Small repair shops, school workshops and keen home mechanics need a bench vise to hold work for filing, sawing, threading and bending. They want to turn the work towards the light or clear of the wall without unbolting anything, and to straighten a part on the vise with a hammer. Grips that wear must be replaceable.

The vise lives indoors among filings, cutting oil and damp hands, and may get grease once a year. It is used daily, mostly in short jobs. It is a middle-priced product: buyers compare prices, but expect it to last for decades. We plan 5,000 a year.

It bolts to existing benches with four M10 hexagon bolts, heads up on plain 20 mm washers, equally spaced on a 156 mm circle. The circle's centre lies 100 mm behind the bench's front edge.

We are a general maker of workshop equipment, with turning, milling, drilling, broaching, pressing, welding and assembly in house. Regular suppliers offer forgings, iron and light-alloy castings, cold-formed parts, springs, heat treatment, plating, painting and standard fasteners.

| Need | Target or limit |
|---|---|
| Jaw width | 150 mm |
| Opening | at least 125 mm |
| Free depth below the top of the jaws | at least 50 mm |
| Grip for a 200 N push on the handle | at least 6 kN |
| Jaw travel for one turn of the handle | at least 3 mm |
| Swivel | full circle, any angle, locked without tools |
| Hold against turning when locked | at least 100 N m |
| Flat for light hammering | at least 60 x 60 mm, 1,000 N static |
| Length with jaws shut | at most 350 mm |
| Top of jaws above bench | at most 170 mm |
| Mass | at most 13 kg |

## Design

**What the grip does to everything else**

The 6 kN grip rules this job. The work sits near the top of the jaws and whatever closes them must sit lower, so the grip also tries to tip the moving jaw backwards. Height between work and screw costs stress, and it costs grip through friction in the guide.

I choose a screw pulling a long slide through a tunnel in the body. Two round steel guide bars with the screw between them would be simpler to machine. But with 8 kN at the jaws, 78 mm above the screw, the moment is 8 x 78.25 = 626 N m. Two 25 mm bars would see about 204 MPa and be roughly four times as flexible as a cast slide 54 mm high, and filings would fall straight onto the screw. The slide is an inverted U, 48 mm across its cheeks, with 7 mm walls and an 8 mm top. Its top sees about 45 MPa in tension, and up to 8,000 x 75/14,460 = 41 more with work at one end of the jaws, against a strength of 200 for EN-GJL-200; the twist there is still to be worked out. It also roofs the screw.

The slide runs from 38 to 92 mm above the bench, the screw lies at 65 and the plates end at 152. That leaves 60 mm of throat, or 58 over a short unmachined strip beside the moving plate. I could go 15 mm deeper within the height limit, but the tipping lever grows to 93 mm and the grip at full opening falls to about 5.9 kN by the sum below.

**Screw, lever and friction**

The handle is 140 mm long. Slid to one side, it puts the middle of its knob 113.5 mm from the screw's axis, so 200 N gives 22.7 N m. The screw is Tr18 x 4. The finer standard pitch, 2 mm, would miss the travel target; 4 mm meets it with a lead angle of 4.5 degrees, below the friction angle of greased steel on iron, so the jaw stays put.

With friction of 0.15 in the thread and 0.1 on a greased thrust washer, each newton of pull costs 1.90 + 1.13 = 3.03 N mm, so the screw pulls 7.5 kN. At 150 mm opening the slide bears on points 102 mm apart. Each carries 78/102 of the grip, and guide friction of 0.15 leaves 7.5/1.23 = 6.1 kN. Tr20 would be stronger, but its larger radii bring this down to about 5.7 kN. Tr18 is strong enough: freshly greased it pulls 8.8 kN, or 63 MPa in the 13.3 mm relief groove, and 106 with the full 22.7 N m of twist, against a yield of about 300.

The screw is C45 with an upset head, a lathe-cut thread and zinc plating. A bought hardened washer, sunk in the nose, takes the wear under the head. Behind the front wall a spring, a washer and a split pin make the jaw follow when the screw backs out. The spring has a rate of about 10 N/mm and is pressed 8 mm, so it holds the head home with some 80 N.

The handle is soft C10C, so that its second knob can be upset after fitting. At 200 N it sees 118 MPa. It is no safety fuse: it would bend only at about three times that push, so no pipe belongs on it.

**Carrying the slide when it is far out**

The slide is 230 mm long behind the plate seat. At 150 mm opening its end has come forward to the swivel axis. To keep 102 mm of guide I extend the tunnel's floor into a shelf 102 mm in front of that axis. The shelf takes about 6 kN at its tip and must stay shallow to pass over the bench bolts. I therefore run a keel, 30 wide and 10 high, along the floor inside the slide's 34 mm channel. It adds depth to the shelf without adding height to the vise, and gives the nut a seat.

The nut is a separate piece of ductile iron. A thread cut in the body would be hard to reach, and would scrap the largest casting when worn. A 19.8 mm peg under the nut sits in a 20 mm hole in the keel and takes the pull, at 8,800/(19.8 x 8) = 56 MPa. The nut can swing on the peg into line with the screw before one M10 bolt from below draws it down. The peg lies behind the barrel, so the pull presses the nut's front edge onto the keel and loads the bolt with only about 4 kN.

The body's walls beside the tunnel are just under 7 mm. Work held at the very end of the jaws twists them; I estimate 260 MPa at the roof's corners at 6 kN, still to be tested. Grey iron would crack there, so the body is EN-GJS-500-7, with a yield of 320 MPa. A freshly greased screw could bring that corner past yield and set it locally, so the instructions say to pack the other end of the jaws. At three times the push, as with a pipe, the same estimate gives 3 x 260 = 780 MPa against a strength of 500: the body breaks before the handle bends. Before release the handle must be thinned, and the walls thickened above the lock bars, which swing only 2 mm clear of them, until the handle gives way first. Sizes are to be worked out for the longer handle that the grip needs, and tested freshly greased with work at one end of the jaws; this costs mass. The model has none of these changes yet: it still shows the 140 mm handle, not thinned, and the walls not thickened.

**Turning and locking**

A centre bolt is the obvious swivel lock, but the tunnel and its slide lie above the axis, so it could be tightened only from below the bench. A toothed ring would hold harder, but only in steps. I use friction. The base has an inward lip 7 mm thick, pinched between the body's foot and a hidden clamp ring by two M10 screws, 47 mm either side of the axis. Each has a sliding bar, so no tool is needed.

At 8 N m a screw pulls about 4 kN. Two faces at radii of 59 and 57 mm, with friction 0.15, hold 0.15 x 8,000 x 0.116 = 139 N m. That takes about 157 N on each bar, a push of the palm; a light thumb gives less than half. The ring stops 1 mm short of the body's spigot, so it always reaches the lip first.

**Iron, bar and bought parts**

At 5,000 a year patterns pay, and welded plate would need straightening before the guide could be cut. Body, moving jaw, base, clamp ring and nut are sand cast. The body and moving jaw part on their middle plane with 1.2 degrees of draft, and machined faces carry extra stock. The tunnel is cored, then broached from end to end to 50.3 x 54.3 mm, which gives the slide 0.3 mm of play. On the slide's sides only the upper 12 mm is milled to 50 mm.

The jaw plates are C45 flat, serrated and induction hardened, each on two M6 countersunk screws. These screws, the nut's bolt, all the washers and the split pin are bought. The nut is blackened; the other castings are painted except on working faces.

**Putting it together**

The plates go on while the castings are apart. The nut enters the tunnel from behind and drops its peg into the hole, with its bolt left slack. The base and clamp ring come up from below, and the lock screws go in. The moving jaw gets its screw, spring, washers and pin, enters the tunnel and is wound into the nut. Last, the nut's bolt is tightened through the open base. Thread, thrust washer and guides are greased; the lip stays dry.

**Against the brief**

- Jaw width: met, 150 mm.
- Opening: met, 150 mm with 27 mm of screw in the nut; 137 mm with its whole length filled. No stop ends it: about 25 mm further on the screw leaves the nut, and the jaw can be pulled out and fall, so the slide needs a warning mark.
- Free depth: met, 58 mm at the worst place.
- Grip: missed. While greased it is barely enough, and to be tested: 6.1 kN at full opening with the work at the plates' mid-height, and more when shut. Work held at the plates' top edge at full opening gets just under 6 kN. If the thrust washer runs dry it is too low: about 5.1 kN at full opening, with friction of 0.15 there. Yearly grease matters, but it may not come: before release the handle must grow to 180 mm, which puts the push 153.5 mm from the axis and gives 5.1 x 153.5/113.5 = 6.9 kN with the washer dry, to be tested. It can't grow before the walls do: greased, it would grip with 6.1 x 153.5/113.5 = 8.2 kN, and work at one end of the jaws would bring the roof's corners to 260 x 8.2/6 = 355 MPa, past their yield.
- Travel: met, 4 mm a turn.
- Swivel: met, full circle, any angle, no tools.
- Hold: met dry by calculation, 139 N m with firmly pushed bars; missed if cutting oil brings the friction to 0.1, which leaves 93 N m. The lock bars must be lengthened, and the hold is to be tested dry and oiled.
- Hammering flat: met, 72 x 68 mm at its narrowest. Its overhang, 13 mm thick, sees about 10 MPa under 1,000 N.
- Length shut: met, 310 mm.
- Height: met, 152 mm.
- Mass: met, 11.5 kg, which leaves 1.5 kg for the thicker walls.
- Bench bolts: met, four 11 mm holes equally spaced on a 156 mm circle, with room for 20 mm washers.
- Replaceable grips: met, two screws free each plate.
- Life: not shown; wear of thread and guides, and fatigue at the roof's corners, must be tested for decades of daily use.
- Damp: paint and plating guard most parts; the bare plates, guides and flat need a wipe of oil, which the instructions must ask for.
- Price: not costed; casting quotes and machining times are needed before release.

One nuisance remains. The handle reaches 118 mm, and 158 mm once lengthened, from an axis 65 mm above the bench. At the bench's edge it swings free, but with the vise turned well inwards it must be worked in part strokes. Raising the screw to clear the bench would put the jaws above 200 mm.

design.py (build123d, millimetres) builds the pieces and their assembly, and ends with product, the parts list, where each made piece names the folder of its shop programs. Its other words: bodies: what moves as one, the first standing still; joints: a tree, each at 0 in the pose drawn; after: joints that move first; holds_by: the pair that keeps a setting, or hand, or load; stops: copies that meet at the end of a range; couples: gears, screws, belts and cables; order: each copy with the way it comes from, and how far; show: about six seconds of the product at work; stands: false if it is held, hung or bolted down; mounted: what a wall, door or bench holds; set: formed after fitting; comes_out: pulls right out; edge: stands at a table's edge; carries: the load of its use; yearly: how many are made in a year; spec: the ratings, loads, sizes and flows of such a product.

FILE: design.py
"""Swivel bench vise with 150 mm jaws and an anvil."""
from functools import cache
from math import acos, degrees, radians, sqrt, tan

from build123d import *


# Castings
DRAFT, STOCK = 1.2, 2  # body and moving jaw are parted on their middle plane
CAST_R, EDGE_R = 3, 1.5

# Heights above the bench
BASE_H, FOOT_TOP, SLIDE_BOTTOM, AXIS, SLIDE_TOP = 20, 35.5, 38, 65, 92
ROOF_TOP, ANVIL_TOP, BAR_BOTTOM, BAR_TOP, PLATE_TOP = 110, 113, 126.5, 150.5, 152

# Jaws: each has a bar across a flared horn, and a plate on the bar's ledge
JAW_W, BAR_W, BAR_T, LEDGE, GAP, OPENING = 150, 149, 15, 4, 6, 150
PLATE_H, PLATE_T, TOOTH_PITCH, TOOTH_DEPTH, TOOTH_ANGLE = 17.5, 9, 4.5, 1.3, 45
JAW_SCREW, JAW_SCREW_L, JAW_SCREW_HEAD, JAW_SCREW_PITCH, JAW_SCREW_SUNK = 6, 16, 11, 70, 2
JAW_SINK, JAW_CLEAR, JAW_TAP_DEPTH, JAW_DRILL, JAW_DRILL_DEPTH = 12, 6.6, 10.5, 5, 12  # for DIN 965 M6
HORN_W, HORN_BACK, HORN_TOP, HORN_END, HORN_SLOPE, HORN_TILT, COVE_R, FLARE_R = 147, 12, 148, 132, 21, 11, 18, 5
LEDGE_TOP = PLATE_TOP - PLATE_H
JAW_SCREW_Z = PLATE_TOP - PLATE_H / 2

# Moving jaw, measured from its plate seat
NOSE, SLIDE_END, SLIDE_W, CHEEK_W, BAND_H, BAND_START = -51, 230, 50, 48, 12, 15
SLIDE_CHAMFER, CHAMFER_START = 1.5, 20  # clears the tunnel's round corners and leads the slide in
BROW, BROW_R, FLARE_START, THROAT = 100, 60, -47, -8
BEAD_Z, BEAD_R, BEAD_OUT, BEAD_END_R, THRUST_D, THRUST_DEPTH = 95.5, 4.5, 1, 3, 27, 2
CHANNEL_W, CHANNEL_TOP, CHANNEL_R, NOSE_WALL, NOSE_HOLE = 34, 84, 12, 17, 18.5

# Body, measured from the swivel axis
SEAT, HOUSING_W, FOOT_D = -62, 64, 129
BACK_END, BACK_R, FLARE_END = 0, 90, -10
COLLAR_PATH, COLLAR_T, COLLAR_W, COLLAR_R = [(-51, 20), (-53.5, 62), (-45, 97)], 17, 80, 7
ANVIL_FRONT, ANVIL_REAR, ANVIL_W, ANVIL_T = 8, 77.5, 72, 13
RIB_X, RIB_T, RIB_KNEE, RIB_LEAN = 19.5, 13, 65, 35
SHELF_END, SHELF_W, SHELF_TIP, SHELF_ROOT, SHELF_R, SHELF_CORNER = -102, 56, 33, 25, 130, 10
HEEL_X, HEEL_TOP, HEEL_R = -62.5, 54, 9  # the fillet from the shelf up into the collar
PAD_END, PAD_W = 57, 56
KEEL_W, KEEL_H, KEEL_RAMP, KEEL_END = 30, 10, 18, 50  # a rib on the floor, inside the slide's channel: it stiffens the shelf and carries the nut
SLIDE_PLAY, TUNNEL_R, BROACH_STOCK = 0.3, 1.5, 1.5  # the roof's corners are round
SPIGOT_D, SPIGOT_H = 109.7, 2.5

# Base and swivel clamp
BASE_D, BASE_TOP_D, SHOULDER_R, BASE_TURN = 135, 126, 20, 5
EARS, EAR_CIRCLE, EAR_D, EAR_H, EAR_BLEND, BENCH_HOLE = 4, 156, 24, 10.5, 24, 11  # for ISO 4017 M10 bench bolts, heads up, on ISO 7089 washers
LIP_D, LIP_Z, RECESS_D = 110, 13, 122
RING_D, RING_BORE, RING_STEP_D, RING_BOTTOM, RING_TOP, BOSS_D = 119, 92, 109.4, 2, 16.5, 22
LOCK_Y, LOCK_SEAT, LOCK_SEAT_D, LOCK_HEAD_D, LOCK_HEAD_H, LOCK_DOME = 47, 33, 16, 14, 22, 2
LOCK_D, LOCK_PITCH, LOCK_L, LOCK_THREAD_L, LOCK_CLEAR = 10, 1.5, 30, 24, 11  # M10
TOMMY_D, TOMMY_L, TOMMY_HOLE, TOMMY_Z, PINCH_L, PINCH_W, PINCH_T = 6.5, 67, 6.8, 12, 6, 9, 3.8  # the lock screws' sliding bars

# Lead screw and handle
HEAD_D, HEAD_L, HANDLE_AT, HANDLE_HOLE = 26, 31, 20, 12.5
HANDLE_D, HANDLE_L = 12, 140
KNOB_D, KNOB_L = 17, 9
SCREW_D, LEAD, ROOT_D, NUT_BORE, NUT_ROOT_D, ROOT_FLAT, FLANK = 18, 4, 13.5, 14, 18.5, 1.4, 15  # ISO 2903 Tr18 x 4, 7H/7e
SCREW_L, THREAD_L, RELIEF_L, RELIEF_D, TIP_CHAMFER = 274, 176, 6, 13.3, 2.5
SPRING_D, SPRING_WIRE, SPRING_COILS, SPRING_FREE, SPRING_L = 26, 2.5, 3, 30, 22
WASHER_D, WASHER_BORE, WASHER_T = 30, 19, 3
THRUST_WASHER_D, THRUST_WASHER_T = 26, 1.5  # sunk in the nose under the screw's head
PIN_HOLE, PIN_D, PIN_L, PIN_BEND_R, PIN_SPREAD = 3.2, 2.9, 25, 2.5, 60  # ISO 1234 split pin

# Nut, measured from its front face on the screw's axis
NUT_X, NUT_L, NUT_D, NUT_MOUTH, NUT_WEB, NUT_FOOT_L, NUT_FOOT_T = -32, 40, 29, 19, 24, 60, 6.5
PEG_AT, PEG_D, PEG_H, PEG_HOLE = 47, 19.8, 8, 20  # takes the screw's pull; the nut swings on it into line before it is bolted
BOLT_D, BOLT_PITCH, BOLT_L, BOLT_WASHER_D, BOLT_WASHER_BORE, BOLT_WASHER_T = 10, 1.5, 40, 28, 10.5, 4  # from below, into the peg

TUNNEL_W, TUNNEL_H = SLIDE_W + SLIDE_PLAY, SLIDE_TOP - SLIDE_BOTTOM + SLIDE_PLAY
NUT_SOLE = SLIDE_BOTTOM + KEEL_H - AXIS
BOLT_SEAT = BASE_H - SPIGOT_H - BOLT_WASHER_T
THRUST = NOSE + THRUST_DEPTH
JAW_X = SEAT - 2 * PLATE_T - GAP
SCREW_X = JAW_X + THRUST
SPRING_AT = NOSE_WALL - THRUST_DEPTH
PIN_AT = SPRING_AT + SPRING_L + WASHER_T + PIN_D / 2
THREAD_START = SCREW_L - THREAD_L
NUT_PHASE = (SCREW_X + THREAD_START + LEAD / 2 - NUT_X) % LEAD
LOCK_PLACES = [(0, -LOCK_Y), (0, LOCK_Y)]
JAW_SCREW_PLACES = [(-JAW_SCREW_PITCH / 2, 0), (JAW_SCREW_PITCH / 2, 0)]
UP = (Align.CENTER, Align.CENTER, Align.MIN)
DOWN = (Align.CENTER, Align.CENTER, Align.MAX)


def across(x, z=0):
    """The plane square to the slide at x; its axes are y and z."""
    return Plane((x, 0, z), x_dir=(0, 1, 0), z_dir=(1, 0, 0))


def drafted(outline, width, corner=0, edge=0):
    """A side outline drawn from the middle plane to the near side, with draft and rounded corners and edges."""
    with BuildPart() as slab:
        with BuildSketch() as sketch:
            add(outline)
            if corner:
                fillet(sketch.vertices(), corner)
        extrude(amount=width / 2)
        draft(slab.faces().filter_by(Plane.XY, reverse=True), Plane.XY, DRAFT)
        if edge:
            fillet(slab.faces().sort_by(Axis.Z)[-1].edges(), edge)
    return Plane.XZ * slab.part


def side_rectangle(x0, x1, z0, z1):
    with BuildSketch() as outline:
        with Locations(((x0 + x1) / 2, (z0 + z1) / 2)):
            Rectangle(abs(x1 - x0), z1 - z0)
    return outline.sketch


def jaw_half(outline, seat, way, width, flare):
    """The near half of a jaw: its side outline flares from width into a horn that carries the bar."""
    back, slope = seat + way * HORN_BACK, tan(radians(HORN_SLOPE))
    root = HORN_END - (HORN_W - width) / 2 * slope
    with BuildPart() as half:
        add(drafted(outline, JAW_W))
        with BuildSketch() as plan:
            Rectangle(2 * SLIDE_END + 1, width)
            Polygon((flare, -width / 2), (back, -HORN_W / 2), (seat, -HORN_W / 2), (seat, -width / 2), align=None)
            fillet(plan.vertices().sort_by_distance((flare, -width / 2))[0], FLARE_R)
        extrude(amount=PLATE_TOP, mode=Mode.INTERSECT)
        crown = half.faces().filter_by(GeomType.CONE).sort_by(SortBy.AREA)[-1]
        fillet([e for e in crown.edges() if e.center().Y < -1 and abs((e @ 0).X - (e @ 1).X) > 1.5], EDGE_R)
        with BuildSketch(across(back, root).rotated((0, -way * HORN_TILT, 0))) as under:
            Polygon((-width / 2, 0), (-JAW_W, (JAW_W - width / 2) * slope), (-JAW_W, -JAW_W), (-width / 2, -JAW_W), align=None)
            fillet(under.vertices().sort_by_distance((-width / 2, 0))[0], COVE_R)
        extrude(amount=JAW_W, both=True, mode=Mode.SUBTRACT)
        add(drafted(side_rectangle(seat + way * BAR_T, seat - way * (LEDGE + 1), BAR_BOTTOM - 1, PLATE_TOP + STOCK), BAR_W, CAST_R, 1))
    return half.part


def plate_seat(seat, way):
    """What is machined off a jaw's bar: the top, the step for the plate, and two tapped holes."""
    with BuildPart() as cut:
        with Locations((seat, 0, BAR_TOP)):
            Box(4 * BAR_T, JAW_W, 2 * STOCK, align=UP)
        with Locations((seat - way * PLATE_T / 2, 0, LEDGE_TOP)):
            Box(PLATE_T, JAW_W, PLATE_H, align=UP)
        with Locations(Plane((seat, 0, JAW_SCREW_Z), x_dir=(0, 1, 0), z_dir=(way, 0, 0))), Locations(*JAW_SCREW_PLACES):
            Cylinder(JAW_SCREW / 2, JAW_TAP_DEPTH, align=UP)
            Cylinder(JAW_DRILL / 2, JAW_DRILL_DEPTH, align=UP)
    return cut.part


@cache
def keel():
    """The near half of the rib on the tunnel's floor, as cast."""
    floor, top = SLIDE_BOTTOM + BROACH_STOCK, SLIDE_BOTTOM + KEEL_H + STOCK
    start = SHELF_END + CAST_R + 1
    with BuildSketch() as side:
        Polygon((start, floor - CAST_R), (KEEL_END, floor - CAST_R), (KEEL_END, floor), (KEEL_END - KEEL_RAMP, top), (start + KEEL_RAMP, top), (start, floor), align=None)
    return drafted(side.sketch, KEEL_W + 2 * BROACH_STOCK)


def tunnel_core(past):
    """The cored room for the slide; it runs past the shelf and the anvil."""
    with BuildPart() as room:
        add(drafted(side_rectangle(SHELF_END - past, ANVIL_REAR + past, SLIDE_BOTTOM + BROACH_STOCK, SLIDE_BOTTOM + TUNNEL_H - BROACH_STOCK), TUNNEL_W - 2 * BROACH_STOCK, CAST_R, STOCK))
        add(keel(), mode=Mode.SUBTRACT)
        mirror(about=Plane.XZ)
    return room.part


def tunnel_section():
    """The broached guide, from the middle of its floor."""
    with BuildSketch() as section:
        Rectangle(TUNNEL_W, TUNNEL_H, align=UP[1:])
        fillet(section.vertices().group_by(Axis.Y)[-1], TUNNEL_R)
        Rectangle(KEEL_W, KEEL_H, align=UP[1:], mode=Mode.SUBTRACT)
    return section.sketch


@cache
def body_casting():
    """The body as cast, solid where the core goes."""
    anvil_bottom, guide = ANVIL_TOP - ANVIL_T, SLIDE_BOTTOM + STOCK
    lean = (anvil_bottom - RIB_KNEE) * tan(radians(RIB_LEAN))
    front, middle, rear = COLLAR_PATH[0][0], RIB_X + RIB_T / 2, RIB_X + RIB_T
    with BuildSketch() as housing:
        with BuildLine():
            Polyline((BACK_END, ROOF_TOP), (middle + lean, ROOF_TOP), (middle + lean, anvil_bottom), (middle, RIB_KNEE), (middle, BASE_H), (front, BASE_H), (front, ROOF_TOP))
            RadiusArc((front, ROOF_TOP), (SEAT, BAR_BOTTOM + 1), -COVE_R)
            Polyline((SEAT, BAR_BOTTOM + 1), (SEAT, HORN_TOP), (SEAT + HORN_BACK, HORN_TOP))
            RadiusArc((SEAT + HORN_BACK, HORN_TOP), (BACK_END, ROOF_TOP), BACK_R)
        make_face()
    with BuildSketch() as anvil:  # on its slanted rib
        Polygon((RIB_X, BASE_H), (rear, BASE_H), (rear, RIB_KNEE), (rear + lean, anvil_bottom), (ANVIL_REAR, anvil_bottom), (ANVIL_REAR, ANVIL_TOP + STOCK),
                (ANVIL_FRONT, ANVIL_TOP + STOCK), (ANVIL_FRONT, anvil_bottom), (RIB_X + lean, anvil_bottom), (RIB_X, RIB_KNEE), align=None)
    with BuildSketch() as ledge:
        with BuildLine():
            Polyline((front, SHELF_ROOT), (front, HEEL_TOP), (HEEL_X, HEEL_TOP), (HEEL_X, guide), (SHELF_END, guide), (SHELF_END, SHELF_TIP))
            RadiusArc((SHELF_END, SHELF_TIP), (front, SHELF_ROOT), -SHELF_R)
        make_face()
        fillet([v for v in ledge.vertices() if (v.X, v.Y) != (HEEL_X, guide)], CAST_R)
        fillet(ledge.vertices().sort_by_distance((HEEL_X, guide))[0], HEEL_R)
    with BuildSketch() as bow:
        SlotArc(Edge.make_three_point_arc(*COLLAR_PATH), COLLAR_T)
    with BuildPart() as collar:
        add(drafted(bow.sketch, COLLAR_W, edge=COLLAR_R))
        with BuildSketch(Plane.XZ):  # it runs out into the foot's rim
            Polygon((0, BASE_H), (FOOT_D / 2, BASE_H), (FOOT_D / 2, FOOT_TOP), (FOOT_D / 2 + COLLAR_T, ROOF_TOP), (0, ROOF_TOP), align=None)
        revolve(axis=Axis.Z, mode=Mode.INTERSECT)
    with BuildPart() as foot:
        add(drafted(side_rectangle(-JAW_W, JAW_W, BASE_H - SPIGOT_H - STOCK - 1, FOOT_TOP), JAW_W))
        Cylinder(FOOT_D / 2, FOOT_TOP + 1, align=UP, mode=Mode.INTERSECT)
        fillet(foot.edges().filter_by(GeomType.ELLIPSE).filter_by(lambda e: e.center().Z > BASE_H), EDGE_R)
    with BuildPart() as shelf:  # carries the slide when the jaw is open
        add(drafted(ledge.sketch, SHELF_W, edge=STOCK))
        with BuildSketch():
            RectangleRounded(1 - 2 * SHELF_END, SHELF_W + 1, SHELF_CORNER)
        extrude(amount=AXIS, mode=Mode.INTERSECT)
    with BuildPart() as body:
        add([jaw_half(housing.sketch, SEAT, 1, HOUSING_W, FLARE_END), foot.part, collar.part, shelf.part, keel()])
        add(drafted(anvil.sketch, ANVIL_W, EDGE_R))
        add(drafted(side_rectangle(middle, PAD_END, BASE_H, guide), PAD_W, CAST_R, EDGE_R))
        fillet(body.edges().sort_by_distance((ANVIL_FRONT, -HOUSING_W / 4, ROOF_TOP))[0], STOCK)
        deck = body.faces().sort_by_distance((0, -LOCK_Y, FOOT_TOP))[0]
        fillet(deck.edges().filter_by(GeomType.LINE).filter_by(lambda e: e.center().Y < -1), STOCK)
        mirror(about=Plane.XZ)
    return body.part


def make_body():
    with BuildPart() as body:
        add(body_casting())
        add([tunnel_core(2 * CAST_R), plate_seat(SEAT, 1)], mode=Mode.SUBTRACT)
        with Locations(((ANVIL_FRONT + ANVIL_REAR) / 2, 0, ANVIL_TOP)):
            Box(ANVIL_REAR - ANVIL_FRONT + 2, JAW_W, 2 * STOCK, align=UP, mode=Mode.SUBTRACT)
        with BuildSketch(across(0, SLIDE_BOTTOM)):
            add(tunnel_section())
        extrude(amount=JAW_W, both=True, mode=Mode.SUBTRACT)
        with Locations((0, 0, BASE_H)):
            Cylinder(JAW_W / 2, BASE_H, align=DOWN, mode=Mode.SUBTRACT)
            Cylinder(SPIGOT_D / 2, SPIGOT_H, align=DOWN)
        with Locations((0, 0, LOCK_SEAT)), Locations(*LOCK_PLACES):
            Cylinder(LOCK_SEAT_D / 2, CAST_R, align=UP, mode=Mode.SUBTRACT)
            Cylinder(LOCK_CLEAR / 2, LOCK_SEAT, align=DOWN, mode=Mode.SUBTRACT)
        with Locations((NUT_X + PEG_AT, 0, AXIS)):
            Cylinder(PEG_HOLE / 2, AXIS, align=DOWN, mode=Mode.SUBTRACT)
    return body.part


@cache
def jaw_casting():
    """The moving jaw as cast, solid where the core goes."""
    bottom, top = SLIDE_BOTTOM - STOCK, SLIDE_TOP + STOCK
    throat_r = (BAR_BOTTOM + 1 - top) / 2
    chin = (0, top + throat_r + sqrt(throat_r**2 - (THROAT + throat_r) ** 2))
    with BuildSketch() as side:
        with BuildLine():
            Polyline((THROAT + throat_r, top), (SLIDE_END, top), (SLIDE_END, bottom), (NOSE, bottom), (NOSE, BROW))
            RadiusArc((NOSE, BROW), (-HORN_BACK, HORN_TOP), BROW_R)
            Polyline((-HORN_BACK, HORN_TOP), (0, HORN_TOP), chin)
            ThreePointArc(chin, (THROAT, top + throat_r), (THROAT + throat_r, top))
        make_face()
    with BuildSketch() as bead:
        with Locations((NOSE - BEAD_OUT, BEAD_Z)):
            Circle(BEAD_R)
    with BuildPart() as jaw:
        add([jaw_half(side.sketch, 0, -1, CHEEK_W, FLARE_START), drafted(bead.sketch, CHEEK_W, edge=BEAD_END_R)])
        fillet(jaw.edges().sort_by_distance((NOSE, -CHEEK_W / 2, AXIS))[0], EDGE_R)
        add(drafted(side_rectangle(BAND_START, SLIDE_END, SLIDE_TOP - BAND_H - 0.5, top), SLIDE_W + 2 * STOCK))  # guide band
        mirror(about=Plane.XZ)
    return jaw.part


def channel(past):
    """The cored room for screw and nut; it runs past the slide's bottom and end."""
    with BuildPart() as room:
        with BuildSketch(across(NOSE + NOSE_WALL, CHANNEL_TOP)) as section:
            Rectangle(CHANNEL_W, CHANNEL_TOP - SLIDE_BOTTOM + past, align=DOWN[1:])
            fillet(section.vertices().group_by(Axis.Y)[-1], CHANNEL_R)
        extrude(amount=SLIDE_END + past - NOSE - NOSE_WALL)
    return room.part


def make_moving_jaw():
    with BuildPart() as jaw:
        add(jaw_casting())
        add([channel(2 * STOCK), plate_seat(0, -1)], mode=Mode.SUBTRACT)
        with BuildSketch(across(BAND_START - 1, SLIDE_TOP)):  # top and bands of the slide
            Rectangle(JAW_W, 2 * BAND_H + 2)
            Rectangle(SLIDE_W, 2 * BAND_H, align=DOWN[1:], mode=Mode.SUBTRACT)
        extrude(amount=SLIDE_END, mode=Mode.SUBTRACT)
        split(bisect_by=Plane.XY.offset(SLIDE_BOTTOM))
        chamfer(jaw.edges().filter_by(lambda e: abs(e.center().Z - SLIDE_TOP) < 0.1 and e.center().X > SLIDE_END - 1), SLIDE_CHAMFER)
        with BuildSketch(across(CHAMFER_START, SLIDE_TOP)):
            with GridLocations(SLIDE_W, 0, 2, 1):
                RegularPolygon(SLIDE_CHAMFER, 4)
        extrude(amount=SLIDE_END, mode=Mode.SUBTRACT)
        with Locations((CHAMFER_START, 0, SLIDE_TOP - SLIDE_CHAMFER - 1)), GridLocations(0, SLIDE_W + 2, 1, 2):  # the chamfers run out
            Cone(0, CAST_R, CAST_R, align=UP, mode=Mode.SUBTRACT)
        with Locations(across(THRUST, AXIS)):
            with Locations((0, 0, THRUST_WASHER_T)):
                Cylinder(THRUST_D / 2, NOSE_WALL, align=DOWN, mode=Mode.SUBTRACT)
            Cylinder(NOSE_HOLE / 2, NOSE_WALL, align=UP, mode=Mode.SUBTRACT)
    return jaw.part


@cache
def base_casting():
    """The base as cast, before its bore is taken out."""
    shoulder = (BASE_D / 2, EAR_H - 1)
    with BuildPart() as base:
        with BuildSketch(Plane.XY.offset(-STOCK)) as plan:
            Circle(BASE_D / 2 + 0.3)
            with PolarLocations(EAR_CIRCLE / 2, EARS):
                Circle(EAR_D / 2)
            fillet([v for v in plan.vertices() if min(abs(v.X), abs(v.Y)) > 1], EAR_BLEND)
        extrude(amount=EAR_H + STOCK)
        draft(base.faces().filter_by(Plane.XY, reverse=True), Plane.XY.offset(-STOCK), DRAFT)
        fillet(base.faces().sort_by(Axis.Z)[-1].edges(), 1)
        with BuildSketch(Plane.XZ):
            with BuildLine():
                Polyline((BASE_TOP_D / 2, BASE_H), (BASE_TOP_D / 2 - STOCK, BASE_H + STOCK), (0, BASE_H + STOCK), (0, shoulder[1]), shoulder)
                RadiusArc(shoulder, (BASE_TOP_D / 2, BASE_H), -SHOULDER_R)
            make_face()
        revolve(axis=Axis.Z)
    return base.part


def make_base():
    with BuildPart() as base:
        add(base_casting())
        Cylinder(EAR_CIRCLE, BASE_H, align=UP, mode=Mode.INTERSECT)
        Cylinder(LIP_D / 2, BASE_H, align=UP, mode=Mode.SUBTRACT)
        Cylinder(RECESS_D / 2, LIP_Z, align=UP, mode=Mode.SUBTRACT)
        with PolarLocations(EAR_CIRCLE / 2, EARS):
            Hole(BENCH_HOLE / 2)
    return base.part


@cache
def ring_casting():
    with BuildPart() as ring:
        with BuildSketch(Plane.XY.offset(RING_BOTTOM)) as plan:
            Circle(RING_D / 2)
            Circle(RING_BORE / 2, mode=Mode.SUBTRACT)
            with Locations(*LOCK_PLACES):
                Circle(BOSS_D / 2)
            fillet([v for v in plan.vertices() if abs(v.Y) > RING_BORE / 4], 2 * CAST_R)
        extrude(amount=RING_TOP + STOCK - RING_BOTTOM)
        draft(ring.faces().filter_by(Plane.XY, reverse=True), Plane.XY.offset(RING_BOTTOM), 2 * DRAFT)
    return ring.part


def make_clamp_ring():
    with BuildPart() as ring:
        add(ring_casting())
        split(bisect_by=Plane.XY.offset(RING_TOP), keep=Keep.BOTTOM)
        with BuildSketch(Plane.XY.offset(LIP_Z)):  # the shoulder that pinches the base's lip
            Circle(BASE_D / 2)
            Circle(RING_STEP_D / 2, mode=Mode.SUBTRACT)
        extrude(amount=BASE_H, mode=Mode.SUBTRACT)
        with Locations(*LOCK_PLACES):
            Hole(LOCK_D / 2)
    return ring.part

def thread_grooves(root_d, crest_d, start, length):
    """Turns of a right-hand trapezoidal groove about z; it crosses +x at start."""
    over = 0.2 if crest_d > root_d else -0.2
    root, mouth = root_d / 2, crest_d / 2 + over
    half = ROOT_FLAT / 2 + abs(mouth - root) * tan(radians(FLANK))
    with BuildPart() as turn:
        with BuildSketch(Plane.XZ):
            Polygon((root, -ROOT_FLAT / 2), (mouth, -half), (mouth, half), (root, ROOT_FLAT / 2), align=None)
        sweep(path=Edge.make_helix(LEAD, LEAD, root), is_frenet=True)
    return [Pos(0, 0, start + k * LEAD) * turn.part for k in range(-1, round(length / LEAD) + 1)]

@cache
def nut_casting():
    """The nut as cast; its peg is milled from the runner's stub."""
    sole, top = NUT_SOLE - STOCK, NUT_SOLE + NUT_FOOT_T
    with BuildSketch() as web:
        Polygon((-STOCK, sole), (NUT_FOOT_L, sole), (NUT_FOOT_L, top), (NUT_L, top), (NUT_L, 0), (-STOCK, 0), align=None)
        fillet(web.vertices().sort_by_distance((NUT_L, top))[0], EDGE_R)
    with BuildPart() as nut:
        add(drafted(side_rectangle(-STOCK, NUT_L, -NUT_D, NUT_D), NUT_D + 1))
        Cylinder(NUT_D / 2, 3 * NUT_L, rotation=(0, 90, 0), mode=Mode.INTERSECT)
        add(drafted(web.sketch, NUT_WEB))
        mirror(about=Plane.XZ)
    return nut.part


def make_nut():
    with BuildPart() as nut:
        add(nut_casting())
        split(bisect_by=across(0))
        split(bisect_by=Plane.XY.offset(NUT_SOLE))
        with Locations((PEG_AT, 0, NUT_SOLE)):
            Cylinder(PEG_D / 2, PEG_H, align=DOWN)
            Hole(BOLT_D / 2)
        with Locations(across(0)):
            Cylinder(NUT_BORE / 2, NUT_L, align=UP, mode=Mode.SUBTRACT)
            Cone(NUT_MOUTH / 2, 0, NUT_MOUTH / 2, align=UP, mode=Mode.SUBTRACT)  # leads the screw in
            for groove in thread_grooves(NUT_ROOT_D, NUT_BORE, NUT_PHASE, NUT_L):
                add(groove, mode=Mode.SUBTRACT)
    return nut.part


def tooth_lines():
    """Where the grooves of the diamond pattern cross the plate's middle line."""
    count = int((JAW_W + PLATE_H) / 2 / TOOTH_PITCH)
    return [k * TOOTH_PITCH for k in range(-count, count + 1)]


def make_jaw_plate():
    with BuildPart() as plate:
        Box(JAW_W, PLATE_H, PLATE_T, align=UP)
        for angle in (TOOTH_ANGLE, -TOOTH_ANGLE):
            with Locations(*[Location((x, 0, PLATE_T), (0, 0, angle)) for x in tooth_lines()]):
                Box(2 * PLATE_H, TOOTH_DEPTH * sqrt(2), TOOTH_DEPTH * sqrt(2), rotation=(45, 0, 0), mode=Mode.SUBTRACT)
        with Locations((0, 0, PLATE_T - JAW_SCREW_SUNK)), Locations(*JAW_SCREW_PLACES):
            CounterSinkHole(JAW_CLEAR / 2, JAW_SINK / 2, counter_sink_angle=90)
    return plate.part


def lead_screw_outline():
    """Radius and height of the headed screw; z = 0 is the shoulder that pushes the jaw."""
    head, shank = HEAD_D / 2, SCREW_D / 2
    return [(0, -HEAD_L), (head - 1, -HEAD_L), (head, 1 - HEAD_L), (head, -0.5), (head - 0.5, 0), (shank + 0.2, 0), (shank, 0.2), (shank, SCREW_L), (0, SCREW_L)]


def relief_outline():
    """The groove in which the thread runs out."""
    crest, floor = SCREW_D / 2, RELIEF_D / 2
    return [(crest, THREAD_START + LEAD), (floor, THREAD_START), (floor, THREAD_START - RELIEF_L), (crest, THREAD_START - RELIEF_L - LEAD)]


def make_lead_screw():
    crest = SCREW_D / 2
    with BuildPart() as screw:
        with BuildSketch(Plane.XZ):
            Polygon(*lead_screw_outline(), align=None)
            Polygon(*relief_outline(), align=None, mode=Mode.SUBTRACT)
            Polygon((crest, SCREW_L - TIP_CHAMFER), (crest, SCREW_L), (crest - TIP_CHAMFER, SCREW_L), align=None, mode=Mode.SUBTRACT)
        revolve(axis=Axis.Z)
        add(thread_grooves(ROOT_D, SCREW_D, THREAD_START, THREAD_L), mode=Mode.SUBTRACT)
        with Locations((0, 0, -HANDLE_AT)):
            Cylinder(HANDLE_HOLE / 2, HEAD_D + 1, rotation=(0, 90, 0), mode=Mode.SUBTRACT)
        with Locations((0, 0, PIN_AT)):
            Cylinder(PIN_HOLE / 2, HEAD_D, rotation=(90, 0, 0), mode=Mode.SUBTRACT)
    return screw.part


def make_handle():
    with BuildPart() as handle:
        with BuildSketch(Plane.XZ):
            with Locations((0, (HANDLE_L - KNOB_L) / 2)):
                Circle(KNOB_D / 2)
                Rectangle(KNOB_D, KNOB_L, mode=Mode.INTERSECT)
            mirror(about=Plane.XZ)
            Rectangle(HANDLE_D, HANDLE_L)
            split(bisect_by=Plane.YZ)
        revolve(axis=Axis.Z)
    return handle.part


def lock_screw_outline(shank):
    """Radius and height of the headed screw up to the rim of its dome; z = 0 bears on the foot."""
    head = LOCK_HEAD_D / 2
    return [(0, -LOCK_L), (shank - 0.8, -LOCK_L), (shank, 0.8 - LOCK_L), (shank, -0.4), (shank + 0.4, 0), (head, 0), (head, LOCK_HEAD_H - LOCK_DOME)]


def lock_screw_dome():
    return Edge.make_tangent_arc((0, LOCK_HEAD_H), (1, 0), (LOCK_HEAD_D / 2, LOCK_HEAD_H - LOCK_DOME))


def make_lock_screw():
    with BuildPart() as screw:
        with BuildSketch(Plane.XZ):
            with BuildLine():
                Polyline((0, LOCK_HEAD_H), *lock_screw_outline(LOCK_D / 2))
                add(lock_screw_dome())
            make_face()
        revolve(axis=Axis.Z)
        with Locations((0, 0, TOMMY_Z)):
            Cylinder(TOMMY_HOLE / 2, LOCK_HEAD_D + 1, rotation=(0, 90, 0), mode=Mode.SUBTRACT)
    return screw.part


def make_lock_bar():
    with BuildPart() as bar:
        Cylinder(TOMMY_D / 2, TOMMY_L - 2 * PINCH_L + 2, rotation=(0, 90, 0))
        chamfer(bar.edges().filter_by(GeomType.CIRCLE), 1.5)
        with BuildSketch(Plane.XZ):  # pinched after the bar is in its screw
            with GridLocations(TOMMY_L - PINCH_L, 0, 2, 1):
                RectangleRounded(PINCH_L, PINCH_W, 2.5)
        extrude(amount=PINCH_T / 2, both=True)
    return bar.part


def make_tube(outer, inner, length):
    with BuildPart() as tube:
        with BuildSketch():
            Circle(outer / 2)
            Circle(inner / 2, mode=Mode.SUBTRACT)
        extrude(amount=length)
    return tube.part


def make_spring():
    return make_tube(SPRING_D, SPRING_D - 2 * SPRING_WIRE, SPRING_L)


def make_washer():
    return make_tube(WASHER_D, WASHER_BORE, WASHER_T)


def make_thrust_washer():
    return make_tube(THRUST_WASHER_D, WASHER_BORE, THRUST_WASHER_T)


def make_nut_washer():
    return make_tube(BOLT_WASHER_D, BOLT_WASHER_BORE, BOLT_WASHER_T)


def make_pin():
    """Split pin with its legs spread; through the washer and spring it draws the jaw open."""
    half, wire = SCREW_D / 2, PIN_D / 2
    neck = degrees(acos(PIN_BEND_R / (PIN_BEND_R + wire)))
    with BuildPart() as pin:
        with BuildLine(Plane.YZ) as path:
            shank = Line((0, -half), (0, half))
            bend = JernArc((0, half), (0, 1), PIN_BEND_R, -PIN_SPREAD)
            Line(bend @ 1, bend @ 1 + bend % 1 * (PIN_L - shank.length - bend.length))
            throat = JernArc((0, -half), (0, -1), PIN_BEND_R, neck)
            JernArc(throat @ 1, throat % 1, wire, -neck - 90)
        with BuildSketch():
            Circle(wire)
            split(bisect_by=Plane.XZ, keep=Keep.BOTTOM)
        sweep(path=path.wire())
        mirror(about=Plane.XZ)
    return pin.part


def make_jaw_screw():
    """Countersunk screw with a cross recess, DIN 965 M6."""
    with BuildPart() as screw:
        Cylinder(JAW_SCREW / 2, JAW_SCREW_L, align=DOWN)
        Cone(JAW_SCREW / 2, JAW_SINK / 2, (JAW_SINK - JAW_SCREW) / 2, align=DOWN)
        Cylinder(JAW_SCREW_HEAD / 2, JAW_SCREW_L, align=DOWN, mode=Mode.INTERSECT)
        with PolarLocations(0, 2, angular_range=180):
            Box(JAW_SCREW, 1.2, 2.5, align=DOWN, mode=Mode.SUBTRACT)
    return screw.part


def make_nut_bolt():
    """Hexagon bolt, ISO 4017 M10."""
    with BuildPart() as bolt:
        with BuildSketch():
            RegularPolygon(8, 6, major_radius=False)
        extrude(amount=6.4)
        Cylinder(BOLT_D / 2, BOLT_L, align=DOWN)
    return bolt.part


if __name__ == "__main__":
    plate, jaw_screw, lock_screw, lock_bar = make_jaw_plate(), make_jaw_screw(), make_lock_screw(), make_lock_bar()
    seats = [Plane((SEAT, 0, JAW_SCREW_Z), x_dir=(0, -1, 0), z_dir=(-1, 0, 0)).location, across(JAW_X, JAW_SCREW_Z).location]
    spindle = across(SCREW_X, AXIS).location
    assembly = Compound(children=[
        Rot(0, 0, BASE_TURN) * make_base(),  # Base-1
        Pos() * make_body(),  # Body-1
        Pos() * make_clamp_ring(),  # Clamp ring-1
        Pos(JAW_X, 0, 0) * make_moving_jaw(),  # Moving jaw-1
        *[seat * plate for seat in seats],  # Jaw plate
        *[seat * Pos(x, y, PLATE_T - JAW_SCREW_SUNK) * jaw_screw for seat in seats for x, y in JAW_SCREW_PLACES],  # Jaw screw
        Pos(NUT_X, 0, AXIS) * make_nut(),  # Nut-1
        Pos(NUT_X + PEG_AT, 0, BOLT_SEAT) * make_nut_washer(),  # Nut washer-1
        Pos(NUT_X + PEG_AT, 0, BOLT_SEAT) * Rot(180, 0, 0) * make_nut_bolt(),  # Nut bolt-1
        spindle * make_lead_screw(),  # Lead screw-1
        spindle * Pos(0, 0, -HANDLE_AT) * Rot(0, 90, 0) * make_handle(),  # Handle-1
        spindle * make_thrust_washer(),  # Thrust washer-1
        spindle * Pos(0, 0, SPRING_AT) * make_spring(),  # Spring-1
        spindle * Pos(0, 0, SPRING_AT + SPRING_L) * make_washer(),  # Washer-1
        Pos(SCREW_X + PIN_AT, 0, AXIS) * make_pin(),  # Pin-1
        *[Pos(x, y, LOCK_SEAT) * lock_screw for x, y in LOCK_PLACES],  # Lock screw
        *[Pos(x, y, LOCK_SEAT + TOMMY_Z) * lock_bar for x, y in LOCK_PLACES],  # Lock bar
    ])

IRON_GREY = "#55575a paint"  # the anvil, guides and seats are masked and stay bright
CLAMPING = 6000  # newtons between the jaws, from 200 on the handle, with thread, thrust washer and guides greased
TURN = 360 / LEAD  # degrees of the screw for each millimetre of the jaw
HANDLE_SLIDE = HANDLE_L / 2 - KNOB_L - HEAD_D / 2
TOMMY_SLIDE = TOMMY_L / 2 - PINCH_L - LOCK_HEAD_D / 2
SLACK = 180  # one swing of a lock bar; slid through after each swing, it turns the screw on and out
DROP = LOCK_PITCH * SLACK / 360
UNLOCKED = {"near bar": -TOMMY_SLIDE, "far bar": TOMMY_SLIDE, "near lock": SLACK, "far lock": SLACK}

product = {
    "name": "Swivel bench vise, 150 mm",
    "yearly": 5000,
    "pieces": {
        "Base": {"folder": "base", "material": "cast iron", "finish": IRON_GREY},
        "Body": {"folder": "body", "material": "ductile iron", "finish": IRON_GREY},  # EN-GJS-500-7: its thin walls bear work held at one end of the jaws
        "Moving jaw": {"folder": "moving_jaw", "material": "cast iron", "finish": IRON_GREY},
        "Clamp ring": {"folder": "clamp_ring", "material": "cast iron", "finish": IRON_GREY,
                       "threads": [{"male": False, "d": LOCK_D, "pitch": LOCK_PITCH, "from": [x, y, RING_TOP], "to": [x, y, RING_BOTTOM]} for x, y in LOCK_PLACES]},
        "Nut": {"folder": "nut", "material": "ductile iron", "finish": "blackened steel",
                "threads": [{"male": False, "d": BOLT_D, "pitch": BOLT_PITCH, "from": [PEG_AT, 0, NUT_SOLE - PEG_H], "to": [PEG_AT, 0, NUT_SOLE + NUT_FOOT_T]}]},
        "Jaw plate": {"folder": "jaw_plate", "material": "steel C45", "finish": "steel"},
        "Lead screw": {"folder": "lead_screw", "material": "steel C45", "finish": "zinc steel"},
        "Handle": {"folder": "handle", "material": "cold-heading steel C10C", "finish": "zinc steel", "set": True},
        "Lock screw": {"folder": "lock_screw", "material": "cold-heading steel C10C", "finish": "zinc steel",
                       "threads": [{"male": True, "d": LOCK_D, "pitch": LOCK_PITCH, "from": [0, 0, -LOCK_L], "to": [0, 0, LOCK_THREAD_L - LOCK_L]}]},
        "Lock bar": {"folder": "lock_bar", "material": "steel C45", "finish": "zinc steel", "set": True},
        "Spring": {"folder": "spring", "material": "spring steel", "finish": "blackened steel"},
        "Washer": {"bought": "washer ISO 7092 18 (19 x 30 x 3)", "material": "steel", "finish": "zinc steel"},
        "Thrust washer": {"bought": "hardened supporting ring DIN 988 S 19 x 26 x 1.5", "material": "spring steel", "finish": "blackened steel"},
        "Nut washer": {"bought": "hardened washer DIN 6340 10.5 x 28 x 4", "material": "steel", "finish": "blackened steel"},
        "Pin": {"bought": f"split pin ISO 1234 {PIN_HOLE} x {PIN_L}", "material": "steel", "finish": "zinc steel", "set": True},
        "Jaw screw": {"bought": f"countersunk screw DIN 965 M{JAW_SCREW} x {JAW_SCREW_L}", "material": "steel", "finish": "blackened steel",
                      "threads": [{"male": True, "d": JAW_SCREW, "pitch": JAW_SCREW - JAW_DRILL, "from": [0, 0, -JAW_SCREW / 2], "to": [0, 0, -JAW_SCREW_L]}]},
        "Nut bolt": {"bought": f"ISO4017 M{BOLT_D}x{BOLT_L}"},  # class 8.8, fitted with thread locker
    },
    "bodies": {
        "base": ["Base-1"],
        "ring": ["Clamp ring-1"],
        "body": ["Body-1", "Nut-1", "Nut washer-1", "Nut bolt-1", "Jaw plate-1", "Jaw screw-1", "Jaw screw-2"],
        "jaw": ["Moving jaw-1", "Jaw plate-2", "Jaw screw-3", "Jaw screw-4", "Thrust washer-1", "Spring-1", "Washer-1"],  # spring and washers may also turn with the screw
        "screw": ["Lead screw-1", "Pin-1"],
        "handle": ["Handle-1"],
        "near lock": ["Lock screw-1"], "far lock": ["Lock screw-2"], "near bar": ["Lock bar-1"], "far bar": ["Lock bar-2"],
    },
    "joints": [
        {"name": "swivel", "type": "hinge", "on": "base", "moves": "body", "at": [0, 0, BASE_H], "axis": [0, 0, 1], "after": {**UNLOCKED, "ring": DROP}, "holds_by": ["Clamp ring-1", "Base-1"]},
        # The ring hangs on the lock screws and sinks as they are turned, not afterwards
        {"name": "ring", "type": "slide", "on": "body", "moves": "ring", "at": [0, 0, LIP_Z], "axis": [0, 0, -1], "range": [0, DROP], "after": UNLOCKED},
        # No stop ends the opening: about 25 further on, the screw leaves the nut and the jaw pulls out
        {"name": "jaw", "type": "slide", "on": "body", "moves": "jaw", "at": [SEAT, 0, AXIS], "axis": [-1, 0, 0], "range": [-GAP, OPENING - GAP], "comes_out": True},
        {"name": "screw", "type": "hinge", "on": "jaw", "moves": "screw", "at": [SCREW_X, 0, AXIS], "axis": [-1, 0, 0], "range": [-GAP * TURN, (OPENING - GAP) * TURN]},
        {"name": "handle", "type": "slide", "on": "screw", "moves": "handle", "at": [SCREW_X - HANDLE_AT, 0, AXIS], "axis": [0, 1, 0], "range": [-HANDLE_SLIDE, HANDLE_SLIDE], "holds_by": "hand"},
        *[joint for side, (x, y) in zip(("near", "far"), LOCK_PLACES) for joint in (
            {"name": f"{side} lock", "type": "screw", "on": "ring", "moves": f"{side} lock", "at": [x, y, LOCK_SEAT], "axis": [0, 0, 1], "pitch": LOCK_PITCH, "range": [0, SLACK], "after": {f"{side} bar": UNLOCKED[f"{side} bar"]}},
            {"name": f"{side} bar", "type": "slide", "on": f"{side} lock", "moves": f"{side} bar", "at": [x, y, LOCK_SEAT + TOMMY_Z], "axis": [1, 0, 0], "range": [-TOMMY_SLIDE, TOMMY_SLIDE], "holds_by": "hand"})],
    ],
    "couples": [{"follows": "jaw", "drive": "screw", "ratio": 1 / TURN, "between": ["Nut-1", "Lead screw-1"]}],
    "stops": [{"joint": "jaw", "at": -GAP, "between": ["Jaw plate-2", "Jaw plate-1"]},
              {"joint": "ring", "at": 0, "between": ["Clamp ring-1", "Base-1"]},
              *[{"joint": "handle", "at": at, "between": ["Handle-1", "Lead screw-1"]} for at in (-HANDLE_SLIDE, HANDLE_SLIDE)]],
    "order": [
        {"put": ["Body-1"]},
        {"put": ["Jaw plate-1"], "from": [-1, 0, 0], "travel": 60},
        {"put": ["Jaw screw-1", "Jaw screw-2"], "from": [-1, 0, 0], "travel": 60},
        {"put": ["Nut-1"], "path": [[0, 0, PEG_H + 1], [120, 0, 0]]},
        {"put": ["Nut washer-1"], "from": [0, 0, -1], "travel": 20},
        {"put": ["Nut bolt-1"], "from": [0, 0, -1], "travel": 50},  # left slack, and tightened through the open base once the screw is wound in
        {"put": ["Base-1"], "from": [0, 0, -1], "travel": 30},
        {"put": ["Clamp ring-1"], "from": [0, 0, -1], "travel": 30},  # the lip stays dry: it holds by friction
        *[step for k in (1, 2) for step in (
            {"group": f"lock {k}", "steps": [{"put": [f"Lock screw-{k}"]}, {"put": [f"Lock bar-{k}"], "from": [1, 0, 0], "travel": 60}]},
            {"put": [f"@lock {k}"], "from": [0, 0, 1], "travel": 40})],
        {"group": "jaw", "steps": [
            {"put": ["Moving jaw-1"]},
            {"put": ["Jaw plate-2"], "from": [1, 0, 0], "travel": 40},
            {"put": ["Jaw screw-3", "Jaw screw-4"], "from": [1, 0, 0], "travel": 40},
            {"put": ["Spring-1"], "from": [0, 0, -1], "travel": 50},  # goes in at its free length, and is pressed back for the pin
            {"put": ["Washer-1"], "from": [0, 0, -1], "travel": 50},
            {"put": ["Thrust washer-1"], "from": [-1, 0, 0], "travel": 20},  # greased on both faces
            {"group": "screw", "steps": [{"put": ["Lead screw-1"]}, {"put": ["Handle-1"], "from": [0, -1, 0], "travel": 110}]},
            {"put": ["@screw"], "from": [-1, 0, 0], "travel": 290},
            {"put": ["Pin-1"], "from": [0, 0, -1], "travel": 50}]},
        {"put": ["@jaw"], "from": [-1, 0, 0], "travel": 260},  # thread and guides greased; drawn in by turning the screw into the nut
    ],
    "show": [
        {"move": {"screw": OPENING / 2 * TURN + 270}, "seconds": 2.5, "steady": True},
        {"move": {"near bar": -TOMMY_SLIDE, "far bar": TOMMY_SLIDE}, "seconds": 0.3},
        {"move": {"near lock": SLACK, "far lock": SLACK, "ring": DROP}, "seconds": 0.4},
        {"move": {"swivel": 35}, "seconds": 0.8},
        {"move": {"near lock": 0, "far lock": 0, "ring": 0}, "seconds": 0.4},
        {"move": {"screw": -GAP * TURN}, "seconds": 2.5, "steady": True},
    ],
    "carries": [{"on": ["Body-1"], "newtons": 1000}],  # heavy work on the anvil
    "spec": {
        "size": [310, 179, PLATE_TOP], "grams": 11500, "mates": [["Base-1", f"PCD {EAR_CIRCLE}"]],
        "work": [{"drive": "screw", "by": "arm", "out": "jaw", "travel": OPENING, "newtons": CLAMPING}],
        "loads": [{"on": "Jaw plate-1", "newtons": CLAMPING, "way": [1, 0, 0]}, {"on": "Jaw plate-2", "newtons": CLAMPING, "way": [-1, 0, 0]},
                  {"joint": "screw", "newton_metres": 23}, {"joint": "near lock", "newton_metres": 8}, {"joint": "far lock", "newton_metres": 8}],
    },
    "stands": False, "mounted": ["Base-1"], "edge": [-1, 0, 100],
}
